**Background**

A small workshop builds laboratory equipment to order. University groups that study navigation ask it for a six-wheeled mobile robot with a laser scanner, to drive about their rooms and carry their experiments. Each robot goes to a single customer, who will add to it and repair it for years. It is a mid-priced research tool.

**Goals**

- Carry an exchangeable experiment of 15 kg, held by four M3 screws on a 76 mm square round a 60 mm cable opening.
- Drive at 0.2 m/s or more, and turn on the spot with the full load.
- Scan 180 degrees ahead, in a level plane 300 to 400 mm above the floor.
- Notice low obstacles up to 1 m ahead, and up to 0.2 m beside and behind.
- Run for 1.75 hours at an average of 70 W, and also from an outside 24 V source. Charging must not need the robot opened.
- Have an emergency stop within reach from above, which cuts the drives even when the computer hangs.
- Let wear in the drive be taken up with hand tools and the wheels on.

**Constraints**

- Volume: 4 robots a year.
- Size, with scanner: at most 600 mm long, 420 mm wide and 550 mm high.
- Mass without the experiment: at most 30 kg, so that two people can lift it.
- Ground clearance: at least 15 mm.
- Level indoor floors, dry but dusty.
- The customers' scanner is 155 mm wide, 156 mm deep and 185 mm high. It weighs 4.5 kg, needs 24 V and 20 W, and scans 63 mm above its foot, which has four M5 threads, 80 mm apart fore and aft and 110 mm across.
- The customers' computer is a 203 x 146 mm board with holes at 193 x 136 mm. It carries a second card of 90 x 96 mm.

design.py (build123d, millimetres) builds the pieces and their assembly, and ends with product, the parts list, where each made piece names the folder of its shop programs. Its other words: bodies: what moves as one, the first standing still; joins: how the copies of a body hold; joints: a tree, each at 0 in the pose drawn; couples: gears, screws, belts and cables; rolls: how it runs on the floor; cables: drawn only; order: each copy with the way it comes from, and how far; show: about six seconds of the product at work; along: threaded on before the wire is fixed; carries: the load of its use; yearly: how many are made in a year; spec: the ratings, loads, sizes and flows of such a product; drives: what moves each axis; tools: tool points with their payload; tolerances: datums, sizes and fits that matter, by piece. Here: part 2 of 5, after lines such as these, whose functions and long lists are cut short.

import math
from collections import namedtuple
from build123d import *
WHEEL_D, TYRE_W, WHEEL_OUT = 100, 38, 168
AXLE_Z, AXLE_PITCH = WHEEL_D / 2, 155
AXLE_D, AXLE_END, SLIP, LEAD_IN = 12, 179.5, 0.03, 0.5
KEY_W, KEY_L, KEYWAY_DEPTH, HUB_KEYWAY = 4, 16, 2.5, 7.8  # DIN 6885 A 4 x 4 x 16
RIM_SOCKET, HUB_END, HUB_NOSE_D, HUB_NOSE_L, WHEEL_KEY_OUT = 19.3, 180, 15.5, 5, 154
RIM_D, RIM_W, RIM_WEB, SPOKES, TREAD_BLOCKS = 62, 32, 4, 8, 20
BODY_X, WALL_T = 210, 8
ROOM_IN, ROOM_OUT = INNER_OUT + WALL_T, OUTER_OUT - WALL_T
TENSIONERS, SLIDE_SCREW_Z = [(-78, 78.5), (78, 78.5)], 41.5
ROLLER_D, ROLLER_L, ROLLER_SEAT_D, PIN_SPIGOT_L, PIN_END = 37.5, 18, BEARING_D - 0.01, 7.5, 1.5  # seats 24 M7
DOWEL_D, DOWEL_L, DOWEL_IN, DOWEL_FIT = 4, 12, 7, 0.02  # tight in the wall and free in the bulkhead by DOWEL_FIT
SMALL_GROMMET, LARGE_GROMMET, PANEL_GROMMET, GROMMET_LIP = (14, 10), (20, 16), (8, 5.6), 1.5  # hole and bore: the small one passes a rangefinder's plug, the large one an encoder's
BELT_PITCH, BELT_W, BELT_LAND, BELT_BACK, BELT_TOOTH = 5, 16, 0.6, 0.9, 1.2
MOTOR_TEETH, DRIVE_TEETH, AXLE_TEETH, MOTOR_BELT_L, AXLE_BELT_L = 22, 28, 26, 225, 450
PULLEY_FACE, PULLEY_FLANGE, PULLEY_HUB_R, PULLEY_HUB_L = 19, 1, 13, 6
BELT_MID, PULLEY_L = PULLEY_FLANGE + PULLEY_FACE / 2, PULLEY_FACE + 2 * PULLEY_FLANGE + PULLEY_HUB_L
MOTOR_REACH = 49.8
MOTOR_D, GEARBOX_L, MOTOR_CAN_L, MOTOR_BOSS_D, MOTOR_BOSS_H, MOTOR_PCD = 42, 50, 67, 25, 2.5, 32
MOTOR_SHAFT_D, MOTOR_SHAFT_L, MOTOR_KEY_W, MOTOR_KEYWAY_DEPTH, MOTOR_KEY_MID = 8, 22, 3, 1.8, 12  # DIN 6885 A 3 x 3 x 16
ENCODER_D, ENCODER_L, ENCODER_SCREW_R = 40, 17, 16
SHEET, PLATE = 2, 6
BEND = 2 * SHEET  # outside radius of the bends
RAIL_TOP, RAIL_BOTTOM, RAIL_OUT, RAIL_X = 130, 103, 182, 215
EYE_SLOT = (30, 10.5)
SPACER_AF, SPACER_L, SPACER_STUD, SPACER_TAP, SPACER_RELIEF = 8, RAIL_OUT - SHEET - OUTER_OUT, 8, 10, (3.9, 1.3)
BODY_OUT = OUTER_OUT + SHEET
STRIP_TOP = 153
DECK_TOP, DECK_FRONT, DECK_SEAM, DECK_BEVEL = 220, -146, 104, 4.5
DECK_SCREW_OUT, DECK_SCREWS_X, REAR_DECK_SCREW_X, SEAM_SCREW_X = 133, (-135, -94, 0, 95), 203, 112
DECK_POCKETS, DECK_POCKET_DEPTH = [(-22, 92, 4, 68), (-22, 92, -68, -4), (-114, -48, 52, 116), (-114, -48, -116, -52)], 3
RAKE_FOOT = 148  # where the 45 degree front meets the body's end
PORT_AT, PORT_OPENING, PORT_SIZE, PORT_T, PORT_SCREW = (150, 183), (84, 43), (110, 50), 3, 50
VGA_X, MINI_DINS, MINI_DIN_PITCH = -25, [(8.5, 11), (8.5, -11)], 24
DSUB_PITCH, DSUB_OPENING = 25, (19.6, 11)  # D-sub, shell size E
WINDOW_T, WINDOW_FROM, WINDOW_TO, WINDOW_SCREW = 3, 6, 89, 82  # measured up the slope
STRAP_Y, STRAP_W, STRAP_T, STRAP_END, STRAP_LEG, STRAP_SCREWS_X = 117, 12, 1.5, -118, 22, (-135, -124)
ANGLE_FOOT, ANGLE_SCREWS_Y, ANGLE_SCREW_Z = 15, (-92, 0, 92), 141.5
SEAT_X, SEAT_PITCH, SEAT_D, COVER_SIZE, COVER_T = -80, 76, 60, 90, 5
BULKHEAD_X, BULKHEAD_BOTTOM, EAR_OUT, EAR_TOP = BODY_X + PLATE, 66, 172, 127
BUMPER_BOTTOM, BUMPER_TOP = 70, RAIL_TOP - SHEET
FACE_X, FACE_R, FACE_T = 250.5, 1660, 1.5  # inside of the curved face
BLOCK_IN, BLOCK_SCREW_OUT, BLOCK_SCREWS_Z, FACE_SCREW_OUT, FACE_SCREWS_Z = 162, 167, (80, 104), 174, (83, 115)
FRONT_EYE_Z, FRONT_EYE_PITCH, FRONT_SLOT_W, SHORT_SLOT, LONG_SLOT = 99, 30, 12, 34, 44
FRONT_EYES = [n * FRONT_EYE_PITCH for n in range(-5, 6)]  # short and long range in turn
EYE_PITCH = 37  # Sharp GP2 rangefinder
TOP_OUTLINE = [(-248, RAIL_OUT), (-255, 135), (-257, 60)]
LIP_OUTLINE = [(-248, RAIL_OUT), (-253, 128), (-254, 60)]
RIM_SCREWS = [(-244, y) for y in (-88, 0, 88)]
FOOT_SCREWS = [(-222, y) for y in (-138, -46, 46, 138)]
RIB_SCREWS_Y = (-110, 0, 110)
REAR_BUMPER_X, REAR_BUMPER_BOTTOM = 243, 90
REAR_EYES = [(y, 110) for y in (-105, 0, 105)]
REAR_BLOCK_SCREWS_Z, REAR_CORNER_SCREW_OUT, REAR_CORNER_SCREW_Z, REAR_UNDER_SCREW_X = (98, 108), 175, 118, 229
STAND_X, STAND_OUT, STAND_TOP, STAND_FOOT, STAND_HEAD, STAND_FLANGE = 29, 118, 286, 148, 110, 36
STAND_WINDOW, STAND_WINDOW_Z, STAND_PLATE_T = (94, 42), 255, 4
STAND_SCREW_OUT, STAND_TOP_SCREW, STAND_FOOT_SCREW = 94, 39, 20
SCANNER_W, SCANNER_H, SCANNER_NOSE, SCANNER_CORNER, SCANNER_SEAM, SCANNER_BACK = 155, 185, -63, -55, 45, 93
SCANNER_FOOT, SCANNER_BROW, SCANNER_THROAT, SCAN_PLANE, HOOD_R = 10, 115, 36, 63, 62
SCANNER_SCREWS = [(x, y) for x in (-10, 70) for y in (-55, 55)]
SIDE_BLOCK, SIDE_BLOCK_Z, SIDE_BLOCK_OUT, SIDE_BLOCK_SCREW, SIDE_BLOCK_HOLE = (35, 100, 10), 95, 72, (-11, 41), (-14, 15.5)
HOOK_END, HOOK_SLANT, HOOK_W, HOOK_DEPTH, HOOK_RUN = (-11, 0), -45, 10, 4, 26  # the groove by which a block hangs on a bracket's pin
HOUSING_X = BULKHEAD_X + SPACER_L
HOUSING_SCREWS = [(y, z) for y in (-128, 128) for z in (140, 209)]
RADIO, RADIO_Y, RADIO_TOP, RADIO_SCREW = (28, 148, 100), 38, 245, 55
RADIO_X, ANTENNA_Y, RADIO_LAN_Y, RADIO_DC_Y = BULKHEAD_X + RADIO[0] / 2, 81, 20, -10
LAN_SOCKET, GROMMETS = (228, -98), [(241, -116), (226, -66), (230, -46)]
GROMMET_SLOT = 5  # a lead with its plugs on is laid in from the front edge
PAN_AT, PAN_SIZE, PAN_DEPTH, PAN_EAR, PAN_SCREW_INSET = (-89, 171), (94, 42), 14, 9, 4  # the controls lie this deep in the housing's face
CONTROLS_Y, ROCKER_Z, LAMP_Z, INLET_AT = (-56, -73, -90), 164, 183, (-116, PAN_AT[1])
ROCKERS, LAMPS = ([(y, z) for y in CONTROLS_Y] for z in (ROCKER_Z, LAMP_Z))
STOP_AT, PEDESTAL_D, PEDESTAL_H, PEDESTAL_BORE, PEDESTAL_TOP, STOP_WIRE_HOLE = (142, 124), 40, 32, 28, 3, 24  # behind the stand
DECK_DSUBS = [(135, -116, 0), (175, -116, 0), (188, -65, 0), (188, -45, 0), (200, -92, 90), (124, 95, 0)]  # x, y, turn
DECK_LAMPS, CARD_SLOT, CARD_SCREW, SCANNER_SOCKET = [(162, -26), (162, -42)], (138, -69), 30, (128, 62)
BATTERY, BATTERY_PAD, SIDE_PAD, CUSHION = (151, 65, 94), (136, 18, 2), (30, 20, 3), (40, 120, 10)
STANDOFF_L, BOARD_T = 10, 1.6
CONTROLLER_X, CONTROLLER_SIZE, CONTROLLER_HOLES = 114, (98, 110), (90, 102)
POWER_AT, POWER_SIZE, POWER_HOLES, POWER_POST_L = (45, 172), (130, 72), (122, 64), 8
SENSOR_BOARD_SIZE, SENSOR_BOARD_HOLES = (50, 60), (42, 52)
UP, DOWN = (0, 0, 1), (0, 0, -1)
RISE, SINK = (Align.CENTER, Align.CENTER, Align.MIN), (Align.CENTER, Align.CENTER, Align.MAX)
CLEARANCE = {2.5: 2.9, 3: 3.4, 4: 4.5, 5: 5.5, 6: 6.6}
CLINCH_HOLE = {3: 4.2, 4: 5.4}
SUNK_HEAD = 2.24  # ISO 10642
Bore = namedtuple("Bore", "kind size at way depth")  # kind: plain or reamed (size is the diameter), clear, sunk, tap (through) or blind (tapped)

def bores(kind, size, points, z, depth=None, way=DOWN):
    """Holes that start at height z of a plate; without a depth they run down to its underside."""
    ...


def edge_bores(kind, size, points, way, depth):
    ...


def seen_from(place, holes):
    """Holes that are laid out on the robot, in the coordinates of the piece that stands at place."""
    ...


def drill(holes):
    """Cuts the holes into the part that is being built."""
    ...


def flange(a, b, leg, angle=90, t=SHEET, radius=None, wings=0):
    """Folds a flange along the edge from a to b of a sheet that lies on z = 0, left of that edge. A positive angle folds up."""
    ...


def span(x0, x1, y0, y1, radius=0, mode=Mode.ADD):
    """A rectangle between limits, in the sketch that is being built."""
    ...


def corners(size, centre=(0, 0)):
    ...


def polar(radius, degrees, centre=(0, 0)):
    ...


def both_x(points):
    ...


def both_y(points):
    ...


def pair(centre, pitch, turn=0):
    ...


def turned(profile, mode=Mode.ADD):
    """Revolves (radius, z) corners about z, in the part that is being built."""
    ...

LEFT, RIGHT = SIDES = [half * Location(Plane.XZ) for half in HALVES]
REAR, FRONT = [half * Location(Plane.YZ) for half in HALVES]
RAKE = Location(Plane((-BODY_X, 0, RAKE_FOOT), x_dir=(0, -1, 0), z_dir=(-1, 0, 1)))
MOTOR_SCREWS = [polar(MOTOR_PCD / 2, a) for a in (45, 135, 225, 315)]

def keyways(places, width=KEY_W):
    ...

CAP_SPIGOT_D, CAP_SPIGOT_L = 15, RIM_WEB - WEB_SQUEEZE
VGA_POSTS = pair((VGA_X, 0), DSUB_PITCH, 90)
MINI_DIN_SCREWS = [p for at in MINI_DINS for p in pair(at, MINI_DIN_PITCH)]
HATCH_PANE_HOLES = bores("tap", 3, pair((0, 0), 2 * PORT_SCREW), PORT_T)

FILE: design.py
PORT_PLATE_HOLES = [*HATCH_PANE_HOLES, *bores("tap", 3, VGA_POSTS, PORT_T), *bores("clear", 2.5, MINI_DIN_SCREWS, PORT_T), *bores("plain", 11.5, MINI_DINS, PORT_T)]


def make_port_plate():
    with BuildPart() as plate:
        with BuildSketch():
            RectangleRounded(*PORT_SIZE, 3)
            with Locations((VGA_X, 0)):
                RectangleRounded(*DSUB_OPENING[::-1], 1.5, mode=Mode.SUBTRACT)
        extrude(amount=PORT_T)
        drill(PORT_PLATE_HOLES)
    return plate.part


def make_hatch_pane():  # on the right side
    with BuildPart() as pane:
        with BuildSketch():
            RectangleRounded(*PORT_SIZE, 3)
        extrude(amount=PORT_T)
        drill(HATCH_PANE_HOLES)
    return pane.part


HATCH_FRAME_HOLES = bores("clear", 3, pair((0, 0), 2 * PORT_SCREW), SHEET)


def make_hatch_frame():  # two ribs form a V over the dark pane
    with BuildPart() as frame:
        with BuildSketch() as outline:
            RectangleRounded(PORT_SIZE[0] + 2, PORT_SIZE[1] + 6, 2)
            with BuildSketch(mode=Mode.SUBTRACT) as openings:
                Polygon((-36, 22), (0, -16), (36, 22), align=None)
                for s in (-1, 1):
                    Polygon((s * 45, 22), (s * 45, -22), (s * 3, -22), align=None)
                fillet(openings.vertices(), 1.5)
        extrude(amount=SHEET)
        drill(HATCH_FRAME_HOLES)
    return frame.part


# ======== Front

WINDOW_SCREWS = pair((0, WINDOW_SCREW), 2 * STRAP_Y)
WINDOW_FRAME_AT = RAKE * Pos(0, 0, -SHEET)
WINDOW_FRAME_HOLES = [
    *bores("plain", CLINCH_HOLE[3], WINDOW_SCREWS, SHEET),
    *seen_from(WINDOW_FRAME_AT, edge_bores("plain", CLINCH_HOLE[4], [(-BODY_X, y, ANGLE_SCREW_Z) for y in ANGLE_SCREWS_Y], (1, 0, 0), SHEET)),
]


def make_window_frame():  # three ribs fan out behind the tinted window
    half, start = ROOM_OUT - 1, BEND * math.tan(math.radians(22.5))
    with BuildPart() as frame:
        with BuildSketch():
            span(-half, half, start, WINDOW_TO - 1)
            with BuildSketch(mode=Mode.SUBTRACT) as openings:
                for s in (-1, 1):
                    Polygon((s * 3, 28), (s * 38, 28), (s * 108, 75), (s * 3, 75), align=None)
                    Polygon((s * 48, 28), (s * 122, 28), (s * 122, 75), (s * 118, 75), align=None)
                fillet(openings.vertices(), 2)
        extrude(amount=SHEET)
        flange((-half, start), (half, start), 14, -45)
        drill(WINDOW_FRAME_HOLES)
    return frame.part


WINDOW_HOLES = bores("plain", 4.5, WINDOW_SCREWS, WINDOW_T)  # wide, so that the acrylic can grow


def make_window():
    with BuildPart() as window:
        with BuildSketch():
            span(-BODY_OUT, BODY_OUT, WINDOW_FROM, WINDOW_TO, 1)
        extrude(amount=WINDOW_T)
        drill(WINDOW_HOLES)
    return window.part


STRAP_KNEE = DECK_TOP - RAKE_FOOT - BODY_X - WINDOW_T * math.sqrt(2) + STRAP_T * math.tan(math.radians(22.5))
STRAP_SCREW_ON_WINDOW = (RAKE * Pos(0, WINDOW_SCREW, WINDOW_T + STRAP_T)).position
WINDOW_STRAP_HOLES = [
    *bores("clear", 3, [(x, 0) for x in STRAP_SCREWS_X], STRAP_T),
    *seen_from(Pos(0, 0, DECK_TOP), edge_bores("clear", 3, [STRAP_SCREW_ON_WINDOW], Vector(1, 0, -1).normalized(), STRAP_T)),
]


def make_window_strap():
    with BuildPart() as strap:
        with BuildSketch():
            span(STRAP_KNEE, STRAP_END, -STRAP_W / 2, STRAP_W / 2)
        extrude(amount=STRAP_T)
        flange((STRAP_KNEE, STRAP_W / 2), (STRAP_KNEE, -STRAP_W / 2), STRAP_LEG, -45, STRAP_T)
        drill(WINDOW_STRAP_HOLES)
    return strap.part


FRONT_ANGLE_AT = FRONT * Pos(0, 0, BODY_X)
ANGLE_SCREWS = [(y, ANGLE_SCREW_Z) for y in ANGLE_SCREWS_Y]
FRONT_ANGLE_HOLES = bores("clear", 4, ANGLE_SCREWS, SHEET) + seen_from(FRONT_ANGLE_AT, bores("sunk", 3, FOOT_SCREWS, RAIL_TOP + SHEET, SHEET))


def make_front_angle():
    half, knee = BODY_OUT + SHEET, RAIL_TOP + BEND
    with BuildPart() as angle:
        with BuildSketch():
            span(-half, half, knee, STRIP_TOP)
        extrude(amount=SHEET)
        flange((-half, knee), (half, knee), ANGLE_FOOT)
        drill(FRONT_ANGLE_HOLES)
    return angle.part


FACE_CENTRE = (FACE_R - FACE_X, 0)


def face_angle(y):
    return math.degrees(math.asin(y / FACE_R))


def on_face(y, z, lift=0):
    """A place on the inside of the bumper's curved face, its z pointing out of the robot and its y up."""
    return Pos(*FACE_CENTRE) * Rot(0, 0, -face_angle(y)) * Pos(-FACE_R - lift, 0, z) * FRONT


def behind_face(y0, y1):
    """The plan between the curved face and the front bulkhead."""
    front = [polar(FACE_R, 180 - face_angle(y), FACE_CENTRE) for y in (y0, (y0 + y1) / 2, y1)]
    with BuildSketch() as plan:
        with BuildLine():
            ThreePointArc(*front)
            Polyline(front[2], (-BULKHEAD_X, y1), (-BULKHEAD_X, y0), front[0])
        make_face()
    return plan.sketch


BUMPER_RIB_HOLES = [
    *bores("tap", 3, RIM_SCREWS + FOOT_SCREWS, PLATE),
    *edge_bores("blind", 3, [(-BULKHEAD_X, y, PLATE / 2) for y in RIB_SCREWS_Y], (-1, 0, 0), 7),
]


def make_bumper_rib():
    with BuildPart() as rib:
        extrude(behind_face(-BLOCK_IN + 0.5, BLOCK_IN - 0.5), amount=PLATE, dir=UP)
        with BuildSketch():
            with Locations(*both_y([(-233, 44), (-231, 120)])):
                SlotOverall(64, 10, rotation=90)
        extrude(amount=PLATE, mode=Mode.SUBTRACT)
        drill(BUMPER_RIB_HOLES)
    return rib.part


BLOCK_H = BUMPER_TOP - BUMPER_BOTTOM
FACE_SCREWS = [on_face(s * FACE_SCREW_OUT, z) for s in (1, -1) for z in FACE_SCREWS_Z]
BLOCK_SCREWS_FROM_FOOT = [z - BUMPER_BOTTOM for z in BLOCK_SCREWS_Z]
BUMPER_BLOCK_HOLES = [
    *edge_bores("blind", 4, [(-BULKHEAD_X, BLOCK_SCREW_OUT, z) for z in BLOCK_SCREWS_FROM_FOOT], (-1, 0, 0), 12),
    *[Bore("blind", 3, p.position - Vector(0, 0, BUMPER_BOTTOM), -Plane(p).z_dir, 8) for p in FACE_SCREWS[:2]],
]


def make_right_bumper_block():
    with BuildPart() as block:
        extrude(behind_face(BLOCK_IN, RAIL_OUT), amount=BLOCK_H, dir=UP)
        drill(BUMPER_BLOCK_HOLES)
    return block.part


def make_left_bumper_block():
    with BuildPart() as block:
        add(mirror(make_right_bumper_block(), about=Plane.XZ, mode=Mode.PRIVATE))
    return block.part


FRONT_SLOTS = [(y, LONG_SLOT if n % 2 else SHORT_SLOT) for n, y in enumerate(FRONT_EYES)]
FACE_PLAY = 0.3


def make_bumper_face():
    reach = face_angle(RAIL_OUT)
    with BuildPart() as face:
        with BuildSketch(Plane.XY.offset(BUMPER_BOTTOM + FACE_PLAY)):
            with BuildLine():
                for r in (FACE_R, FACE_R + FACE_T):
                    CenterArc(FACE_CENTRE, r, 180 - reach, 2 * reach)
                for a in (180 - reach, 180 + reach):
                    Line(polar(FACE_R, a, FACE_CENTRE), polar(FACE_R + FACE_T, a, FACE_CENTRE))
            make_face()
        extrude(amount=BLOCK_H - 2 * FACE_PLAY, dir=UP)
        for y, length in FRONT_SLOTS:
            with BuildSketch(Plane(on_face(y, FRONT_EYE_Z))):
                SlotOverall(length, FRONT_SLOT_W, rotation=90)
            extrude(amount=2 * FACE_T, both=True, mode=Mode.SUBTRACT)
        with Locations(*FACE_SCREWS):
            Cylinder(CLEARANCE[3] / 2, 4 * FACE_T, mode=Mode.SUBTRACT)
    return face.part


def bumper_outline(front):
    with BuildSketch() as outline:
        Polygon((-BULKHEAD_X, RAIL_OUT), *front, *[(x, -y) for x, y in front[::-1]], (-BULKHEAD_X, -RAIL_OUT), align=None)
        fillet(outline.vertices().filter_by_position(Axis.X, front[0][0] - 1, front[0][0] + 1), 2)
        fillet(outline.vertices().filter_by_position(Axis.X, front[2][0], front[1][0]), 200)
    return outline.sketch


LIP_SCREWS = RIM_SCREWS + [FOOT_SCREWS[0], FOOT_SCREWS[-1]]
BUMPER_TOP_HOLES = bores("sunk", 3, RIM_SCREWS, SHEET) + bores("clear", 3, FOOT_SCREWS, SHEET)
BUMPER_LIP_HOLES = bores("sunk", 3, LIP_SCREWS, 0, SHEET, UP)


def make_bumper_top():
    with BuildPart() as top:
        extrude(bumper_outline(TOP_OUTLINE), amount=SHEET, dir=UP)
        drill(BUMPER_TOP_HOLES)
    return top.part


def make_bumper_lip():
    with BuildPart() as lip:
        extrude(bumper_outline(LIP_OUTLINE), amount=SHEET, dir=UP)
        drill(BUMPER_LIP_HOLES)
    return lip.part


# ======== Rear

REAR_BUMPER_AT = REAR * Pos(0, 0, REAR_BUMPER_X - SHEET)
REAR_CORNER_SCREWS = both_x([(REAR_CORNER_SCREW_OUT, REAR_CORNER_SCREW_Z)])
REAR_UNDER_SCREWS = both_y([(REAR_UNDER_SCREW_X, REAR_CORNER_SCREW_OUT)])
REAR_BUMPER_HOLES = bores("clear", 4, REAR_CORNER_SCREWS, SHEET) + seen_from(REAR_BUMPER_AT, bores("clear", 4, REAR_UNDER_SCREWS, REAR_BUMPER_BOTTOM, SHEET, UP))


def make_rear_bumper():
    low, high, leg = REAR_BUMPER_BOTTOM + BEND, RAIL_TOP - BEND, REAR_BUMPER_X - BEND - BULKHEAD_X - 0.3
    with BuildPart() as bumper:
        with BuildSketch():
            span(-RAIL_OUT, RAIL_OUT, low, high)
            with Locations(*REAR_EYES):
                SlotOverall(*EYE_SLOT, mode=Mode.SUBTRACT)
        extrude(amount=SHEET)
        flange((RAIL_OUT, high), (-RAIL_OUT, high), leg, -90)
        flange((-RAIL_OUT, low), (RAIL_OUT, low), leg, -90)
        drill(REAR_BUMPER_HOLES)
    return bumper.part


REAR_BLOCK_W, REAR_BLOCK_BOTTOM = RAIL_OUT - BLOCK_IN, REAR_BUMPER_BOTTOM + SHEET
REAR_BLOCK_HOLES = [
    *edge_bores("blind", 4, [(BULKHEAD_X, z, BLOCK_SCREW_OUT - BLOCK_IN) for z in REAR_BLOCK_SCREWS_Z], (1, 0, 0), 12),
    *edge_bores("blind", 4, [(REAR_BUMPER_X - SHEET, REAR_CORNER_SCREW_Z, REAR_CORNER_SCREW_OUT - BLOCK_IN)], (-1, 0, 0), 10),
    *edge_bores("blind", 4, [(REAR_UNDER_SCREW_X, REAR_BLOCK_BOTTOM, REAR_CORNER_SCREW_OUT - BLOCK_IN)], (0, 1, 0), 10),
]


def rear_block_outline():
    with BuildSketch() as outline:
        span(BULKHEAD_X, REAR_BUMPER_X - SHEET, REAR_BLOCK_BOTTOM, BUMPER_TOP - 0.3)
        fillet(outline.vertices().group_by(Axis.X)[-1], SHEET + 0.5)
    return outline.sketch


def make_left_rear_block():
    with BuildPart() as block:
        extrude(rear_block_outline(), amount=REAR_BLOCK_W)
        drill(REAR_BLOCK_HOLES)
    return block.part


def make_right_rear_block():
    with BuildPart() as block:
        add(mirror(make_left_rear_block(), about=Plane.YZ, mode=Mode.PRIVATE))
    return block.part


REAR_HOUSING_AT = REAR * Pos(0, 0, HOUSING_X)
ROCKER_OPENING, LAN_OPENING, LAMP_HOLE, STOP_HOLE, INLET_HOLE = (13, 19.4), (17, 15), 8.2, 16.2, 20.2
PAN_SCREWS = corners([size - 2 * PAN_SCREW_INSET for size in PAN_SIZE], PAN_AT)
REAR_HOUSING_HOLES = bores("clear", 5, HOUSING_SCREWS, SHEET) + bores("plain", CLINCH_HOLE[3], PAN_SCREWS, SHEET)


def make_rear_housing():
    half, low, high, leg = BODY_OUT - BEND, RAIL_TOP + 0.3 + BEND, DECK_TOP - BEND, SPACER_L - SHEET - 0.3
    with BuildPart() as housing:
        with BuildSketch():
            span(-half, half, low, high)
            with BuildSketch(mode=Mode.SUBTRACT) as window:
                with Locations(PAN_AT):
                    Rectangle(PAN_SIZE[0], PAN_SIZE[1] - 2 * PAN_EAR)
                    Rectangle(PAN_SIZE[0] - 2 * PAN_EAR, PAN_SIZE[1])
                fillet(window.vertices(), 4)
        extrude(amount=SHEET)
        flange((half - 1, high), (1 - half, high), leg, -90)
        flange((1 - half, low), (half - 1, low), leg, -90)
        flange((half, low + 1), (half, high - 1), leg, -90, wings=BEND + 1)
        flange((-half, high - 1), (-half, low + 1), leg, -90, wings=BEND + 1)
        with BuildSketch(Plane(REAR_HOUSING_AT.inverse() * Pos(0, 0, DECK_TOP))):
            with Locations((RADIO_X - 5, RADIO_Y)):
                RectangleRounded(RADIO[0] + 11, RADIO[1] + 1, 1)
            with Locations(LAN_SOCKET):
                Rectangle(*LAN_OPENING)
            with Locations(*GROMMETS):
                Circle(PANEL_GROMMET[0] / 2)
                Rectangle(SPACER_L, GROMMET_SLOT, align=(Align.MAX, Align.CENTER))
        extrude(amount=-SHEET, mode=Mode.SUBTRACT)
        drill(REAR_HOUSING_HOLES)
    return housing.part


CONTROL_PAN_HOLES = bores("clear", 3, PAN_SCREWS, SHEET) + bores("plain", INLET_HOLE, [INLET_AT], SHEET) + bores("plain", LAMP_HOLE, LAMPS, SHEET)


def make_control_pan():  # it sinks switches, lamps and inlet behind the housing's face, where neither a wall nor a table leg meets them
    a, b, d, c = map(Vector, corners(PAN_SIZE, PAN_AT))
    with BuildPart() as pan:
        with BuildSketch():
            with Locations(PAN_AT):
                RectangleRounded(*PAN_SIZE, 2)
            with Locations(*ROCKERS):
                Rectangle(*ROCKER_OPENING, mode=Mode.SUBTRACT)
        extrude(amount=SHEET)
        for start, stop in ((a, d), (d, c), (c, b), (b, a)):
            ear = (stop - start).normalized() * PAN_EAR
            flange(tuple(start + ear)[:2], tuple(stop - ear)[:2], PAN_DEPTH - BEND - 0.3)
        drill(CONTROL_PAN_HOLES)
    return pan.part


# ======== Deck and stand

DECK_SCREWS = both_y([(x, DECK_SCREW_OUT) for x in DECK_SCREWS_X])
STRAP_SCREWS = both_y([(x, STRAP_Y) for x in STRAP_SCREWS_X])
SEAT_SCREWS = corners((SEAT_PITCH, SEAT_PITCH), (SEAT_X, 0))
STAND_FOOT_SCREWS = corners((2 * STAND_FOOT_SCREW, 2 * STAND_SCREW_OUT), (STAND_X, 0))
STAND_TOP_SCREWS = corners((2 * STAND_TOP_SCREW, 2 * STAND_SCREW_OUT), (STAND_X, 0))
FRONT_DECK_HOLES = [
    *bores("clear", 4, DECK_SCREWS, PLATE),
    *bores("tap", 3, STRAP_SCREWS + SEAT_SCREWS, PLATE),
    *bores("tap", 4, STAND_FOOT_SCREWS, PLATE),
    *bores("plain", SEAT_D, [(SEAT_X, 0)], PLATE),
]


def front_deck_outline():
    with BuildSketch() as outline:
        span(DECK_FRONT, DECK_SEAM - 0.2, -BODY_OUT, BODY_OUT)
    return outline.sketch


def deck_pockets():
    with BuildSketch() as pockets:
        for limits in DECK_POCKETS:
            span(*limits, 8)
    return pockets.sketch


def make_front_deck():
    with BuildPart() as deck:
        extrude(front_deck_outline(), amount=PLATE)
        chamfer(deck.edges().group_by(Axis.Z)[-1].sort_by(Axis.X)[0], DECK_BEVEL)
        extrude(deck_pockets(), amount=DECK_POCKET_DEPTH, mode=Mode.SUBTRACT)
        drill(FRONT_DECK_HOLES)
    return deck.part


REAR_DECK_SCREWS, SEAM_SCREWS = both_y([(REAR_DECK_SCREW_X, DECK_SCREW_OUT)]), both_y([(SEAM_SCREW_X, DECK_SCREW_OUT)])
DECK_POSTS = [p for x, y, turn in DECK_DSUBS for p in pair((x, y), DSUB_PITCH, turn)]
CARD_SCREWS, CARD_OPENING, SCANNER_SOCKET_HOLE = pair(CARD_SLOT, 2 * CARD_SCREW, 90), (8, 49), 12.2
PEDESTAL_SCREWS = pair((0, 0), (PEDESTAL_D + PEDESTAL_BORE) / 2)
STOP_SCREWS = [(STOP_AT[0] + x, STOP_AT[1] + y) for x, y in PEDESTAL_SCREWS]
REAR_DECK_HOLES = [
    *bores("sunk", 3, STOP_SCREWS, 0, PLATE, UP),
    *bores("plain", STOP_WIRE_HOLE, [STOP_AT], PLATE),
    *bores("clear", 4, REAR_DECK_SCREWS, PLATE),
    *bores("sunk", 4, SEAM_SCREWS, PLATE),
    *bores("sunk", 3, CARD_SCREWS, PLATE),
    *bores("tap", 3, DECK_POSTS, PLATE),
    *bores("plain", LAMP_HOLE, DECK_LAMPS, PLATE),
    *bores("plain", SCANNER_SOCKET_HOLE, [SCANNER_SOCKET], PLATE),
]


def make_rear_deck():
    with BuildPart() as deck:
        with BuildSketch():
            span(DECK_SEAM + 0.2, BODY_X - 0.3, -BODY_OUT, BODY_OUT)
            for x, y, turn in DECK_DSUBS:
                with Locations((x, y)):
                    RectangleRounded(*DSUB_OPENING, 1.5, rotation=turn, mode=Mode.SUBTRACT)
            with Locations(CARD_SLOT):
                RectangleRounded(*CARD_OPENING, 1, mode=Mode.SUBTRACT)
        extrude(amount=PLATE)
        drill(REAR_DECK_HOLES)
    return deck.part


STOP_PEDESTAL_HOLES = bores("blind", 3, PEDESTAL_SCREWS, 0, 8, UP)


def make_stop_pedestal():  # it lifts the stop button above the plugs on the deck, so that a flat hand meets the button first
    r, bore, hole = PEDESTAL_D / 2, PEDESTAL_BORE / 2, STOP_HOLE / 2
    with BuildPart() as pedestal:
        turned([(bore, 0), (r, 0), (r, PEDESTAL_H - 2), (r - 2, PEDESTAL_H), (hole, PEDESTAL_H), (hole, PEDESTAL_H - PEDESTAL_TOP), (bore, PEDESTAL_H - PEDESTAL_TOP)])
        drill(STOP_PEDESTAL_HOLES)
    return pedestal.part


DECK_COVER_HOLES = bores("plain", 4, corners((SEAT_PITCH, SEAT_PITCH)), COVER_T)


def make_deck_cover():
    with BuildPart() as cover:
        with BuildSketch():
            RectangleRounded(COVER_SIZE, COVER_SIZE, 1.5)
        extrude(amount=COVER_T)
        drill(DECK_COVER_HOLES)
    return cover.part


CHEEK_SCREW = STAND_SCREW_OUT - STAND_OUT + SHEET
STAND_CHEEK_HOLES = [
    *edge_bores("clear", 4, [(s * STAND_FOOT_SCREW, DECK_TOP, CHEEK_SCREW) for s in (-1, 1)], (0, 1, 0), SHEET),
    *edge_bores("plain", 10, [(s * STAND_FOOT_SCREW, STAND_TOP, CHEEK_SCREW) for s in (-1, 1)], (0, -1, 0), SHEET),  # for the driver
    *edge_bores("plain", CLINCH_HOLE[4], [(s * STAND_TOP_SCREW, STAND_TOP, CHEEK_SCREW) for s in (-1, 1)], (0, -1, 0), SHEET),
]


def make_stand_cheek():
    lean = math.atan((STAND_FOOT - STAND_HEAD) / 2 / (STAND_TOP - DECK_TOP))
    foot, head = (w / 2 - BEND / math.cos(lean) + s * BEND * math.tan(lean) for w, s in ((STAND_FOOT, -1), (STAND_HEAD, 1)))
    web = [Vector(-foot, DECK_TOP + BEND), Vector(foot, DECK_TOP + BEND), Vector(head, STAND_TOP - BEND), Vector(-head, STAND_TOP - BEND)]
    with BuildPart() as cheek:
        with BuildSketch():
            Polygon(*web, align=None)
            with Locations((0, STAND_WINDOW_Z)):
                SlotOverall(*STAND_WINDOW, mode=Mode.SUBTRACT)
        extrude(amount=SHEET)
        for n, (a, b) in enumerate(zip(web, web[1:] + web[:1])):
            relief = (b - a).normalized()
            flange(tuple(a + relief)[:2], tuple(b - relief)[:2], STAND_FLANGE, -90, wings=3.5 * (n % 2))
        with BuildSketch(Plane.XZ.offset(-DECK_TOP)):  # the foot is mitred, so that the punch can reach the slanted folds
            for s in (-1, 1):
                Polygon((s * foot, -SHEET - 1), (s * (foot - 6), -SHEET - 1), (s * (foot - STAND_FLANGE - 10), -SHEET - STAND_FLANGE), (s * foot, -SHEET - STAND_FLANGE), align=None)
        extrude(amount=SHEET, dir=(0, 1, 0), mode=Mode.SUBTRACT)
        drill(STAND_CHEEK_HOLES)
    return cheek.part


STAND_PLATE_HOLES = bores("clear", 4, STAND_TOP_SCREWS, STAND_PLATE_T) + bores("clear", 5, SCANNER_SCREWS, STAND_PLATE_T)


def make_stand_plate():
    with BuildPart() as plate:
        with BuildSketch():
            with Locations((STAND_X, 0)):
                RectangleRounded(STAND_HEAD, 2 * STAND_OUT - SHEET, 2)
                RectangleRounded(60, 80, 10, mode=Mode.SUBTRACT)
        extrude(amount=STAND_PLATE_T)
        drill(STAND_PLATE_HOLES)
    return plate.part


def side_block_outline(margin=0):
    w, h = SIDE_BLOCK[0] + margin, SIDE_BLOCK[1] / 2 + margin
    with BuildSketch() as outline:
        Polygon((0, -h), (0, h), (-16, h), (-w, h - 14), (-w, 14 - h), (-16, -h), align=None)
        fillet(outline.vertices().filter_by_position(Axis.X, -17, -15), 20)
        fillet(outline.vertices().group_by(Axis.X)[0], 6)
        if not margin:
            span(-1.5, 10, -21, 1, 5.5, Mode.SUBTRACT)
    return outline.sketch


SIDE_BLOCK_SCREWS, SIDE_BLOCK_RECESS = both_y([SIDE_BLOCK_SCREW]), 5
SCANNER_BLOCK_HOLES = [
    *bores("clear", 6, SIDE_BLOCK_SCREWS + both_y([SIDE_BLOCK_HOLE]), SIDE_BLOCK[2]),
    *bores("plain", 11, SIDE_BLOCK_SCREWS, SIDE_BLOCK[2], SIDE_BLOCK_RECESS),
]


def make_scanner_block():  # a fixing block on each flank of the scanner, unused while it stands upright
    with BuildPart() as block:
        extrude(side_block_outline(), amount=SIDE_BLOCK[2], dir=UP)
        with BuildSketch(Plane.XY.offset(SIDE_BLOCK[2])):
            with Locations(polar(HOOK_RUN / 2, HOOK_SLANT, HOOK_END)):
                SlotCenterToCenter(HOOK_RUN, HOOK_W, rotation=HOOK_SLANT)
        extrude(amount=-HOOK_DEPTH, mode=Mode.SUBTRACT)
        drill(SCANNER_BLOCK_HOLES)
    return block.part


# ======== Circuit boards, bare

def bare_board(size, holes):
    with BuildPart() as board:
        with BuildSketch():
            Rectangle(*size)
        extrude(amount=BOARD_T)
        drill(bores("plain", 3.2, corners(holes), BOARD_T))
    return board.part


def make_controller_board():
    return bare_board(CONTROLLER_SIZE, CONTROLLER_HOLES)


def make_power_board():
    return bare_board(POWER_SIZE, POWER_HOLES)


def make_sensor_board():
    return bare_board(SENSOR_BOARD_SIZE, SENSOR_BOARD_HOLES)


# ======== Bought: fasteners and bearings

SOCKET_KEY = {3: 2.5, 4: 3, 5: 4, 6: 5}
SCREW_HEADS = {"ISO4762": {3: (5.5, 3), 4: (7, 4), 5: (8.5, 5), 6: (10, 6)}, "ISO7380": {4: (7.6, 2.2), 5: (9.5, 2.75)}, "ISO7045": {2.5: (5, 2.1), 3: (5.6, 2.4)}}


def make_screw(standard, m, length):
    r, tip = m / 2, 0.1 * m
    with BuildPart() as screw:
        if standard == "ISO10642":
            top, head = 0, SUNK_HEAD * r
            outline = [(r, r - head), (head, 0)]
        else:
            head, top = SCREW_HEADS[standard][m][0] / 2, SCREW_HEADS[standard][m][1]
            crown = {"ISO4762": [(1, 0.9), (0.9, 1)], "ISO7380": [(1, 0.15), (0.85, 0.5), (0.65, 0.8), (0.42, 1)], "ISO7045": [(1, 0.45), (0.85, 0.8), (0.57, 1)]}[standard]
            outline = [(r, 0), (head, 0), *[(a * head, b * top) for a, b in crown]]
        turned([(0, -length), (r - tip, -length), (r, tip - length), *outline, (0, top)])
        with BuildSketch(Plane.XY.offset(top)):
            if standard == "ISO7045":
                Rectangle(m, 0.2 * m)
                Rectangle(0.2 * m, m)
            else:
                RegularPolygon(SOCKET_KEY[m if standard == "ISO4762" else max(m - 1, 3)] / 2 - 0.25 * (m == 3 and standard != "ISO4762"), 6, major_radius=False)
        extrude(amount=-0.45 * m, mode=Mode.SUBTRACT)
    return screw.part


def make_set_screw(m, length):
    with BuildPart() as screw:
        turned([(0, -length), (0.38 * m, -length), (m / 2, 0.12 * m - length), (m / 2, 0), (0, 0)])
        with BuildSketch():
            RegularPolygon(m / 4, 6, major_radius=False)
        extrude(amount=-m / 2, mode=Mode.SUBTRACT)
    return screw.part


def make_nut(m, flats, height):
    with BuildPart() as nut:
        with BuildSketch():
            RegularPolygon(flats / 2, 6, major_radius=False)
            Circle(m / 2, mode=Mode.SUBTRACT)
        extrude(amount=height)
    return nut.part


def make_lock_nut():  # M3, with a nylon ring
    with BuildPart() as nut:
        add(make_nut(3, 5.5, 2.4))
        turned([(1.5, 2.4), (2.6, 2.4), (2.2, 4), (1.5, 4)])
    return nut.part


def make_clinch_nut(m):
    d, height = {3: (6.3, 1.5), 4: (7.9, 2)}[m]
    with BuildPart() as nut:
        turned([(m / 2, -0.9), (CLINCH_HOLE[m] / 2, -0.9), (CLINCH_HOLE[m] / 2, 0), (d / 2, 0), (d / 2, height), (m / 2, height)])
    return nut.part


def make_ring(bore, outside, length):
    with BuildPart() as ring:
        Cylinder(outside / 2, length, align=RISE)
        Cylinder(bore / 2, length, align=RISE, mode=Mode.SUBTRACT)
    return ring.part


HEX_POSTS = {3: (5.5, 6, 6), 4: (7, 8, 8)}  # across flats, stud, depth of the female thread


def make_hex_post(m, length):
    flats, stud, depth = HEX_POSTS[m]
    with BuildPart() as post:
        with BuildSketch():
            RegularPolygon(flats / 2, 6, major_radius=False, rotation=30)
        extrude(amount=length)
        Cylinder(m / 2, stud, align=SINK)
        with Locations((0, 0, length)):
            Cylinder(m / 2, min(depth, length - 1), align=SINK, mode=Mode.SUBTRACT)
    return post.part


JACK_AF, JACK_POST_L, JACK_STUD, UNC_D, UNC_PITCH = 5, 5, 6, 2.845, 0.635  # a D-sub's screw locks take 4-40 UNC


def make_jack_post():
    with BuildPart() as post:
        with BuildSketch():
            RegularPolygon(JACK_AF / 2, 6, major_radius=False, rotation=30)
        extrude(amount=JACK_POST_L)
        Cylinder(1.5, JACK_STUD, align=SINK)
        with Locations((0, 0, JACK_POST_L)):
            Cylinder(UNC_D / 2, JACK_POST_L - 1, align=SINK, mode=Mode.SUBTRACT)
    return post.part


def make_dowel():
    with BuildPart() as dowel:
        Cylinder(DOWEL_D / 2, DOWEL_L, align=RISE)
        chamfer(dowel.edges().filter_by(GeomType.CIRCLE), 0.4)
    return dowel.part


def make_circlip(size):
    inner, lug, back, wide, gap = size.groove / 2, size.lug, size.back, size.lug_width, size.gap
    with BuildPart() as ring:
        with BuildSketch():
            with Locations((0, 0.2 * back)):
                Circle(inner + 0.8 * back)
            with Locations(*pair((0, -0.6 * inner), gap + wide)):
                Rectangle(wide, inner + lug, align=(Align.CENTER, Align.MAX))
            Circle(inner + lug, mode=Mode.INTERSECT)
            Circle(inner, mode=Mode.SUBTRACT)
            Rectangle(gap, inner + 2 * lug, align=(Align.CENTER, Align.MAX), mode=Mode.SUBTRACT)
            with Locations(*pair((0, -math.sqrt((inner + lug - size.hole) ** 2 - (gap + wide) ** 2 / 4)), gap + wide)):
                Circle(size.hole / 2, mode=Mode.SUBTRACT)
        extrude(amount=size.thickness)
    return ring.part


def make_key(width=KEY_W):
    with BuildPart() as key:
        with BuildSketch():
            SlotOverall(KEY_L, width)
        extrude(amount=width)
    return key.part


# ======== Bought: drive

def make_tyre():
    r, half, bead = WHEEL_D / 2, TYRE_W / 2, RIM_D / 2
    with BuildPart() as groove:
        with BuildSketch(Plane.XZ):
            Polygon((r - 2.5, 1.5), (r - 2.5, 10), (r - 5, 15.5), (r - 10, half + 1), (r + 2, half + 1), (r + 2, 1.5), align=None)
        extrude(amount=2.2, both=True)
    with BuildPart() as tyre:
        with BuildSketch(Plane.XZ) as section:
            Polygon((bead, -RIM_W / 2), (bead + 4, -half), (r, -half), (r, half), (bead + 4, half), (bead, RIM_W / 2), align=None)
            fillet(section.vertices().group_by(Axis.X)[-1], 10)
        revolve(axis=Axis.Z)
        with Locations(*[Rot(0, 0, 360 / TREAD_BLOCKS * (k + row / 2)) * Rot(180 * row + (20 if row else -20), 0, 0) for k in range(TREAD_BLOCKS) for row in (0, 1)]):
            add(groove.part, mode=Mode.SUBTRACT)  # chevron tread
    return tyre.part


def make_rim():
    boss, barrel, half = 14, 26, RIM_W / 2
    with BuildPart() as rim:
        turned([(CAP_SPIGOT_D / 2 + 0.15, 2 - half), (boss, 2 - half), (boss, -4), (barrel, -4), (barrel, -half), (RIM_D / 2, -half), (RIM_D / 2, half), (RIM_D / 2 - 1, half + 1),
                (barrel + 2, half + 1), (barrel + 1, half), (CAP_SPIGOT_D / 2 + 0.15, half)])
        with BuildSketch(Plane.XY.offset(half)) as windows:
            Circle(barrel - 0.5)
            Circle(boss + 0.5, mode=Mode.SUBTRACT)
            with PolarLocations(barrel / 2 + 4, SPOKES):
                Rectangle(barrel, 5.5, mode=Mode.SUBTRACT)
            fillet(windows.vertices(), 1.2)
        extrude(amount=-RIM_W, mode=Mode.SUBTRACT)
        with BuildSketch(Plane.XY.offset(half - RIM_WEB)):
            RegularPolygon(RIM_SOCKET / 2, 6, major_radius=False)
        extrude(amount=-RIM_W, mode=Mode.SUBTRACT)
    return rim.part


SET_SCREW_Z = PULLEY_L - PULLEY_HUB_L / 2
PULLEY_SCREW_L = 6  # the set screw reaches through the hub's keyway and bears on the shaft, just past the key's end


def pitch_radius(teeth):
    return teeth * BELT_PITCH / (2 * math.pi)


def make_pulley(teeth, flanged=True):
    tip, rim = pitch_radius(teeth) - BELT_LAND, PULLEY_FLANGE * flanged
    with BuildSketch() as groove:
        Polygon((0.3, 2.1), (-BELT_TOOTH, 1.4), (-BELT_TOOTH, -1.4), (0.3, -2.1), align=None)  # the belt's teeth seat on its floor
    with BuildPart() as pulley:
        with BuildSketch(Plane.XY.offset(rim)):
            Circle(tip)
            with PolarLocations(tip - 0.05, teeth):
                add(groove.sketch, mode=Mode.SUBTRACT)
        extrude(amount=PULLEY_L - PULLEY_HUB_L - 2 * rim)
        if flanged:
            with Locations((0, 0, 0), (0, 0, PULLEY_FLANGE + PULLEY_FACE)):
                Cylinder(pitch_radius(teeth) + 2, PULLEY_FLANGE, align=RISE)
        Cylinder(PULLEY_HUB_R, PULLEY_L, align=RISE)
        Cylinder(AXLE_D / 2, PULLEY_L, align=RISE, mode=Mode.SUBTRACT)
        with Locations((HUB_KEYWAY / 2, 0, 0)):
            Box(HUB_KEYWAY, KEY_W, PULLEY_L, align=RISE, mode=Mode.SUBTRACT)
        drill(edge_bores("tap", 4, [(0, 0, SET_SCREW_Z)], (1, 0, 0), PULLEY_HUB_R))
    return pulley.part


# The wheels inside each belt, anticlockwise: centre and pitch radius
AXLE_BELT = [((0, 0), pitch_radius(AXLE_TEETH)), ((AXLE_PITCH, 0), pitch_radius(AXLE_TEETH)), ((TENSIONERS[1][0], TENSIONERS[1][1] - AXLE_Z), ROLLER_D / 2 + BELT_TOOTH + BELT_LAND)]
MOTOR_BELT = [((0, 0), pitch_radius(DRIVE_TEETH)), ((0, MOTOR_REACH), pitch_radius(MOTOR_TEETH))]


def make_belt(wheels, length):
    """Its teeth lie in the grooves of the first wheel."""
    following = wheels[1:] + wheels[:1]
    normals = [math.degrees(math.atan2(b[1] - a[1], b[0] - a[0]) - math.acos((ra - rb) / math.dist(a, b))) for (a, ra), (b, rb) in zip(wheels, following)]
    wraps = [(on, (off - on) % 360) for on, off in zip(normals[-1:] + normals, normals)]
    first = wheels[0][1] * math.radians(-wraps[0][0] % 360) % BELT_PITCH
    tooth = [(-1.8, -BELT_LAND), (-1.25, -BELT_LAND - BELT_TOOTH), (1.25, -BELT_LAND - BELT_TOOTH), (1.8, -BELT_LAND)]

    def point(along, outside):
        along %= length
        for (a, ra), (b, rb), (on, wrap) in zip(2 * wheels, 2 * following, 2 * wraps):
            arc, straight = ra * math.radians(wrap), math.sqrt(math.dist(a, b) ** 2 - (ra - rb) ** 2)
            if along < arc:
                return polar(ra + outside, on + math.degrees(along / ra), a)
            if along < arc + straight:
                return polar(along - arc, on + wrap + 90, polar(ra + outside, on + wrap, a))
            along -= arc + straight

    with BuildPart() as loop:
        with BuildSketch():
            with BuildLine():
                for (a, ra), (b, rb), (on, wrap) in zip(wheels, following, wraps):
                    CenterArc(a, ra + BELT_BACK, on, wrap)
                    Line(polar(ra + BELT_BACK, on + wrap, a), polar(rb + BELT_BACK, on + wrap, b))
            make_face()
            Polygon(*[point(first + at + u, h) for at in range(0, length, BELT_PITCH) for u, h in tooth], align=None, mode=Mode.SUBTRACT)
        extrude(amount=BELT_W / 2, both=True)
    return loop.part

def make_gearbox():
    with BuildPart() as box:
        Cylinder(MOTOR_D / 2, GEARBOX_L, align=SINK)
        chamfer(box.edges().filter_by(GeomType.CIRCLE), 0.4)
        Cylinder(MOTOR_BOSS_D / 2, MOTOR_BOSS_H, align=RISE)
        drill(bores("tap", 4, MOTOR_SCREWS, 0, 8) + bores("plain", MOTOR_SHAFT_D + 0.1, [(0, 0)], MOTOR_BOSS_H, 15))
    return box.part


MOTOR_TAGS = pair((0, 0), 28)


def make_motor_can():
    with BuildPart() as can:
        with Locations((0, 0, -GEARBOX_L)):
            Cylinder(MOTOR_D / 2 - 0.1, MOTOR_CAN_L, align=SINK)
        fillet(can.edges().group_by(Axis.Z)[0], 1.2)
        with Locations((0, 0, -GEARBOX_L - MOTOR_CAN_L)):
            Cylinder(6.5, 2, align=SINK)
            with Locations(*MOTOR_TAGS):
                Box(0.5, 3.8, 6, align=SINK)
    return can.part


def make_motor_shaft():
    with BuildPart() as shaft:
        turned([(0, -12), (MOTOR_SHAFT_D / 2, -12), (MOTOR_SHAFT_D / 2, MOTOR_SHAFT_L - 0.4), (MOTOR_SHAFT_D / 2 - 0.4, MOTOR_SHAFT_L), (0, MOTOR_SHAFT_L)])
        extrude(Plane.YZ.offset(MOTOR_SHAFT_D / 2 - MOTOR_KEYWAY_DEPTH) * keyways([MOTOR_KEY_MID], MOTOR_KEY_W), amount=MOTOR_KEYWAY_DEPTH, mode=Mode.SUBTRACT)
    return shaft.part


ENCODER_SCREW_Z = ENCODER_L + 3


def make_encoder_housing():
    with BuildPart() as housing:
        turned([(11, 0), (ENCODER_D / 2, 0), (ENCODER_D / 2, ENCODER_L), (11.3, ENCODER_L), (11.3, 13), (18, 13), (18, 9), (11.3, 9), (11.3, 3), (11, 3)])
        with Locations((0, ENCODER_D / 2, 4)):
            Box(14, 6, 7, align=RISE)  # five-way plug
        drill(bores("tap", 3, pair((0, 0), 2 * ENCODER_SCREW_R), 0, 7, UP))
    return housing.part


def make_encoder_disc():
    with BuildPart() as disc:
        turned([(AXLE_D / 2, 4), (11.2, 4), (11.2, 10.5), (17, 10.5), (17, 11.5), (11.2, 11.5), (11.2, ENCODER_SCREW_Z + 3), (AXLE_D / 2, ENCODER_SCREW_Z + 3)])
        drill(edge_bores("tap", 4, [(0, 0, ENCODER_SCREW_Z)], (0, 1, 0), 12))
    return disc.part


# ======== Bought: the scanner, about its mirror's axis

def scanner_mouth():
    with BuildSketch(Plane.XZ) as mouth:
        span(SCANNER_NOSE - 10, SCANNER_THROAT, SCANNER_FOOT, SCANNER_BROW)
        fillet(mouth.vertices().group_by(Axis.X)[-1].sort_by(Axis.Y)[0], 30)
    return mouth.sketch


def make_scanner_housing():
    half = SCANNER_W / 2
    with BuildPart() as housing:
        with BuildSketch() as plan:
            with BuildLine():
                Polyline((SCANNER_CORNER, half), (SCANNER_SEAM, half), (SCANNER_SEAM, -half), (SCANNER_CORNER, -half))
                ThreePointArc((SCANNER_CORNER, -half), (SCANNER_NOSE, 0), (SCANNER_CORNER, half))
            make_face()
            fillet(plan.vertices().group_by(Axis.X)[0], 5)
        extrude(amount=SCANNER_H, dir=UP)
        extrude(scanner_mouth(), amount=SCANNER_W, both=True, mode=Mode.SUBTRACT)
        rims = housing.edges().filter_by(lambda e: e.center().X < SCANNER_SEAM - 1 and e.center().Z > 1 and abs(e.center().X - SCANNER_THROAT) + abs(e.center().Y) > 60)
        fillet(rims.filter_by(lambda e: e.center().Z > SCANNER_H - 1), 2.5)
        fillet(rims.filter_by(lambda e: e.center().Z < SCANNER_BROW - 1 and abs(e.center().Y) > 1 and not (e.geom_type == GeomType.LINE and e.length < SCANNER_FOOT + 1) or abs(e.center().Z - SCANNER_FOOT) < 0.1 and e.center().X < SCANNER_CORNER), 3)
        with BuildSketch(Plane.XY.offset(SCANNER_BROW + 4)):
            span(SCANNER_CORNER + 5, SCANNER_SEAM, 4 - half, half - 4, 3)
        extrude(amount=SCANNER_H - SCANNER_BROW - 8, mode=Mode.SUBTRACT)
        with Locations((0, 0, SCANNER_FOOT)):
            Cylinder(34, SCANNER_BROW, align=RISE, mode=Mode.SUBTRACT)
        with Locations((SCANNER_NOSE, 0, SCANNER_H)):
            Box(10, 42, 23, align=SINK, mode=Mode.SUBTRACT)
        drill(bores("tap", 5, SCANNER_SCREWS[:2], 0, 8, UP))
    return housing.part


def make_scanner_lamps():
    with BuildPart() as lamps:
        with Locations((SCANNER_NOSE + 2.5, 0, SCANNER_H)):
            Box(5, 42, 23, align=SINK)
        fillet(lamps.edges().group_by(Axis.X)[0], 1.5)
        with Locations(*[(SCANNER_NOSE, y, SCANNER_H - 3) for y in (-7, 7)]):
            Box(1, 0.8, 16, align=SINK, mode=Mode.SUBTRACT)  # between the three lenses
        with Locations((SCANNER_NOSE, 0, SCANNER_H - 19)):
            Box(1, 38, 0.8, align=SINK, mode=Mode.SUBTRACT)
    return lamps.part


SCANNER_PLUGS, PLUG_FLOOR, PLUG_TOP = pair((SCANNER_BACK - 14, 0), 56, 90), 145, SCANNER_H - 5
BACK_HOLES = [(SCANNER_BACK, y, z) for y, z in both_x([(68, 10), (68, 175), (66, 30), (66, 155)])]  # the case's screws, and the holes for a wall bracket
SIDE_BLOCKS = [LEFT * Pos(SCANNER_BACK, SIDE_BLOCK_Z, SIDE_BLOCK_OUT), LEFT * Pos(SCANNER_BACK, SIDE_BLOCK_Z, 0) * Rot(180, 0, 0) * Pos(0, 0, SIDE_BLOCK_OUT)]
SIDE_BLOCK_TAPS = [Bore("tap", 6, (place * Pos(*p)).position, -Plane(place).z_dir, 12) for place in SIDE_BLOCKS for p in SIDE_BLOCK_SCREWS]


def make_scanner_back():
    with BuildPart() as back:
        with BuildSketch():
            span(SCANNER_SEAM, SCANNER_BACK, -SCANNER_W / 2, SCANNER_W / 2)
        extrude(amount=SCANNER_H)
        fillet(back.edges().group_by(Axis.X)[-1], 2)
        chamfer(back.faces().sort_by(Axis.X)[0].edges(), 0.6)  # the joint between the two castings
        with Locations((SCANNER_SEAM, 0, 12)):
            Box(34, SCANNER_W - 40, SCANNER_H - 20, align=RISE, mode=Mode.SUBTRACT)
        with Locations((SCANNER_BACK, 0, PLUG_FLOOR)):
            Box(56, 96, SCANNER_H, align=RISE, mode=Mode.SUBTRACT)  # recess for the two plugs
        with Locations((SCANNER_BACK - 28, 0, PLUG_FLOOR)):
            Box(20, 18, 28, align=(Align.MIN, Align.CENTER, Align.MIN))  # the rib between them
        drill(edge_bores("plain", 9, BACK_HOLES[:4], (-1, 0, 0), 12) + edge_bores("plain", 8, BACK_HOLES[4:], (-1, 0, 0), 9))
        for place in SIDE_BLOCKS:
            extrude(place * Pos(0.5, 0, 0) * side_block_outline(1.5), amount=SIDE_BLOCK[2], dir=Plane(place).z_dir, mode=Mode.SUBTRACT)
        drill(SIDE_BLOCK_TAPS + bores("tap", 5, SCANNER_SCREWS[2:], 0, 8, UP))
    return back.part


def make_scanner_plugs():  # data and 24 V
    with BuildPart() as plugs:
        with Locations(*[(x, y, PLUG_FLOOR) for x, y in SCANNER_PLUGS]):
            Box(28, 36, PLUG_TOP - PLUG_FLOOR, align=RISE)
        fillet(plugs.edges().filter_by(Axis.Z), 2)
        with Locations(*[(x, y, PLUG_TOP) for x, y in SCANNER_PLUGS]):
            Cylinder(7.5, 2, align=RISE)  # a blind cap on the upper cable entry
            with Locations(*pair((-7, 0), 26, 90)):
                Cylinder(2.75, 4, align=RISE)  # its two screws
                Cylinder(1.3, 4, align=RISE, mode=Mode.SUBTRACT)
        with Locations(*[Plane((SCANNER_BACK, y, PLUG_FLOOR + 22), z_dir=(1, 0, 0)) for _, y in SCANNER_PLUGS]):
            Cylinder(6, 8, align=RISE)
    return plugs.part


HOOD_LOW, HOOD_HIGH, PANE_FOOT, PANE_R = 33, 91, 40, (42, 53)
HOOD_SCREWS = [
    *[Plane((*polar(HOOD_R, 180 + s * 45), z), z_dir=(*polar(1, 180 + s * 45), 0)) for s in (-1, 1) for z in (21, 107)],
    *[Plane((29, s * HOOD_R, z), z_dir=(0, s, 0)) for s in (-1, 1) for z in (33, 96)],
]


def horseshoe(radius, z):
    with BuildSketch(Plane.XY.offset(z)) as plan:
        with BuildLine():
            Polyline((0, radius), (SCANNER_THROAT, radius), (SCANNER_THROAT, -radius), (0, -radius))
            ThreePointArc((0, -radius), (-radius, 0), (0, radius))
        make_face()
    return plan.sketch


def make_scanner_window():
    ribs = [z + 3.6 * k for z in (SCANNER_FOOT + 3.5, HOOD_HIGH + 3.5) for k in range(5)]
    with BuildPart() as window:
        extrude(horseshoe(HOOD_R, SCANNER_FOOT), amount=SCANNER_BROW - SCANNER_FOOT, dir=UP)
        with BuildSketch(Plane.XZ) as waist:
            span(-2 * HOOD_R, 25, HOOD_LOW, HOOD_HIGH)
            fillet(waist.vertices().group_by(Axis.X)[-1], 28)
        extrude(amount=SCANNER_W, both=True, mode=Mode.SUBTRACT)
        loft([horseshoe(HOOD_R - 1, HOOD_LOW), horseshoe(PANE_R[0], PANE_FOOT), horseshoe(PANE_R[1], HOOD_HIGH)], ruled=True)
        with BuildSketch(*[Plane.XZ * Pos(0, z) for z in ribs]):
            span(HOOD_R - 0.7, HOOD_R + 1, 0, 1.2)
        revolve(axis=Axis.Z, mode=Mode.SUBTRACT)
        with Locations(*[(10, s * HOOD_R, z) for s in (-1, 1) for z in ribs]):
            Box(20, 1.4, 1.2, align=RISE, mode=Mode.SUBTRACT)
        extrude(scanner_mouth(), amount=SCANNER_W, both=True, mode=Mode.INTERSECT)
        with BuildSketch(Plane.XZ):  # its flange lies on the housing's seal
            add(Plane.XZ.to_local_coords(scanner_mouth()))
            add(Plane.XZ.to_local_coords(Pos(-2, 0, 2) * scanner_mouth()), mode=Mode.SUBTRACT)
            span(10, SCANNER_SEAM, 0, SCANNER_H, mode=Mode.INTERSECT)
        extrude(amount=SCANNER_W / 2 - 3.5, both=True)
        turned([(0, SCANNER_FOOT), (34, SCANNER_FOOT), (34, SCANNER_BROW), (0, SCANNER_BROW)], Mode.SUBTRACT)
        with Locations(*HOOD_SCREWS):
            Cylinder(4.5, 4, mode=Mode.SUBTRACT)
    return window.part


def make_scanner_window_screws():
    with BuildPart() as screws:
        with Locations(*[p.offset(-2) for p in HOOD_SCREWS]):
            Cylinder(3.4, 2.6, align=RISE)
        with Locations(*[p.offset(0.6) for p in HOOD_SCREWS]):
            Cylinder(1.4, 3, mode=Mode.SUBTRACT)
    return screws.part


def make_scanner_motor():  # on its round board
    with BuildPart() as motor:
        turned([(0, SCANNER_FOOT), (18, SCANNER_FOOT), (18, 22), (33, 22), (33, 23.6), (12, 23.6), (12, 28), (4.05, 28), (4.05, 13), (0, 13)])
    return motor.part


def make_scanner_mirror():  # shaft, encoder disc, ribbed carrier and the mirror at 45 degrees
    with BuildPart() as rotor:
        turned([(0, 13.1), (4, 13.1), (4, 28.1), (10, 28.1), (10, 30), (32, 30), (32, 30.6), (11, 30.6), (11, 38), (0, 38)])
        with Locations((0, 0, 38)):
            Box(30, 32, 4, align=RISE)
        with BuildSketch(*[Plane.XZ.offset(y) for y in (-13, 1, 15)]):
            Polygon((-15, 42), (15, 42), (15, SCAN_PLANE + 13), (-15, SCAN_PLANE - 17), align=None)
        extrude(amount=-2)
        with Locations(Location((0, 0, SCAN_PLANE), (0, -45, 0))):
            Box(56, 44, 3, align=SINK)
    return rotor.part


def make_scanner_optics():  # lens barrel, laser module and board
    with BuildPart() as optics:
        with Locations((-4, 0, SCANNER_BROW + 4)):
            Box(84, 130, BOARD_T, align=RISE)
        with Locations((0, 0, SCANNER_BROW - 14)):
            Cylinder(24, 44, align=RISE)
            Cylinder(21, 4, align=RISE, mode=Mode.SUBTRACT)
        with Locations((0, 0, SCANNER_BROW + 30)):
            Box(40, 60, 22, align=RISE)
    return optics.part


# ======== Bought: sensors and electrics

EYE_EAR = 1.5


def make_rangefinder(long_range):
    """Sharp GP2 series: it looks along z, and its plug stands at +y."""
    with BuildPart() as eye:
        with BuildSketch():
            SlotOverall(44.5, 7.5)
            with Locations(*pair((0, 0), EYE_PITCH)):
                Circle(1.6, mode=Mode.SUBTRACT)
        extrude(amount=EYE_EAR)
        Box(29.5, 13, 11.5 if long_range else 6.3, align=RISE)
        with Locations((0, 9, 0)):
            Box(10, 6, 5, align=RISE)
        if long_range:
            with Locations(*pair((0, 0), 17)):
                Cylinder(6, 21.6, align=RISE)
        else:
            Box(29, 8.4, 11.5, align=RISE)
            with Locations(*pair((0, 0), 20)):
                Cylinder(3.5, 13.5, align=RISE)
    return eye.part


def make_inclinometer():
    with BuildPart() as unit:
        with BuildSketch():
            RectangleRounded(*SENSOR_BOARD_SIZE, 3)
        extrude(amount=2)
        Box(44, 40, 18, align=RISE)
        drill(bores("clear", 3, corners(SENSOR_BOARD_HOLES), 2))
    return unit.part


BATTERY_TAGS = pair((BATTERY[0] / 2 - 14, 0), 45, 90)


def make_battery():
    with BuildPart() as battery:
        Box(*BATTERY, align=RISE)
        fillet(battery.edges().filter_by(Axis.Z), 3)
        with Locations(*[(x, y, BATTERY[2]) for x, y in BATTERY_TAGS]):
            Box(6, 7, 4, align=RISE)
            with Locations((-4, 0, 4)):
                Box(14, 4.8, 0.8, align=RISE)  # push-on tab
    return battery.part
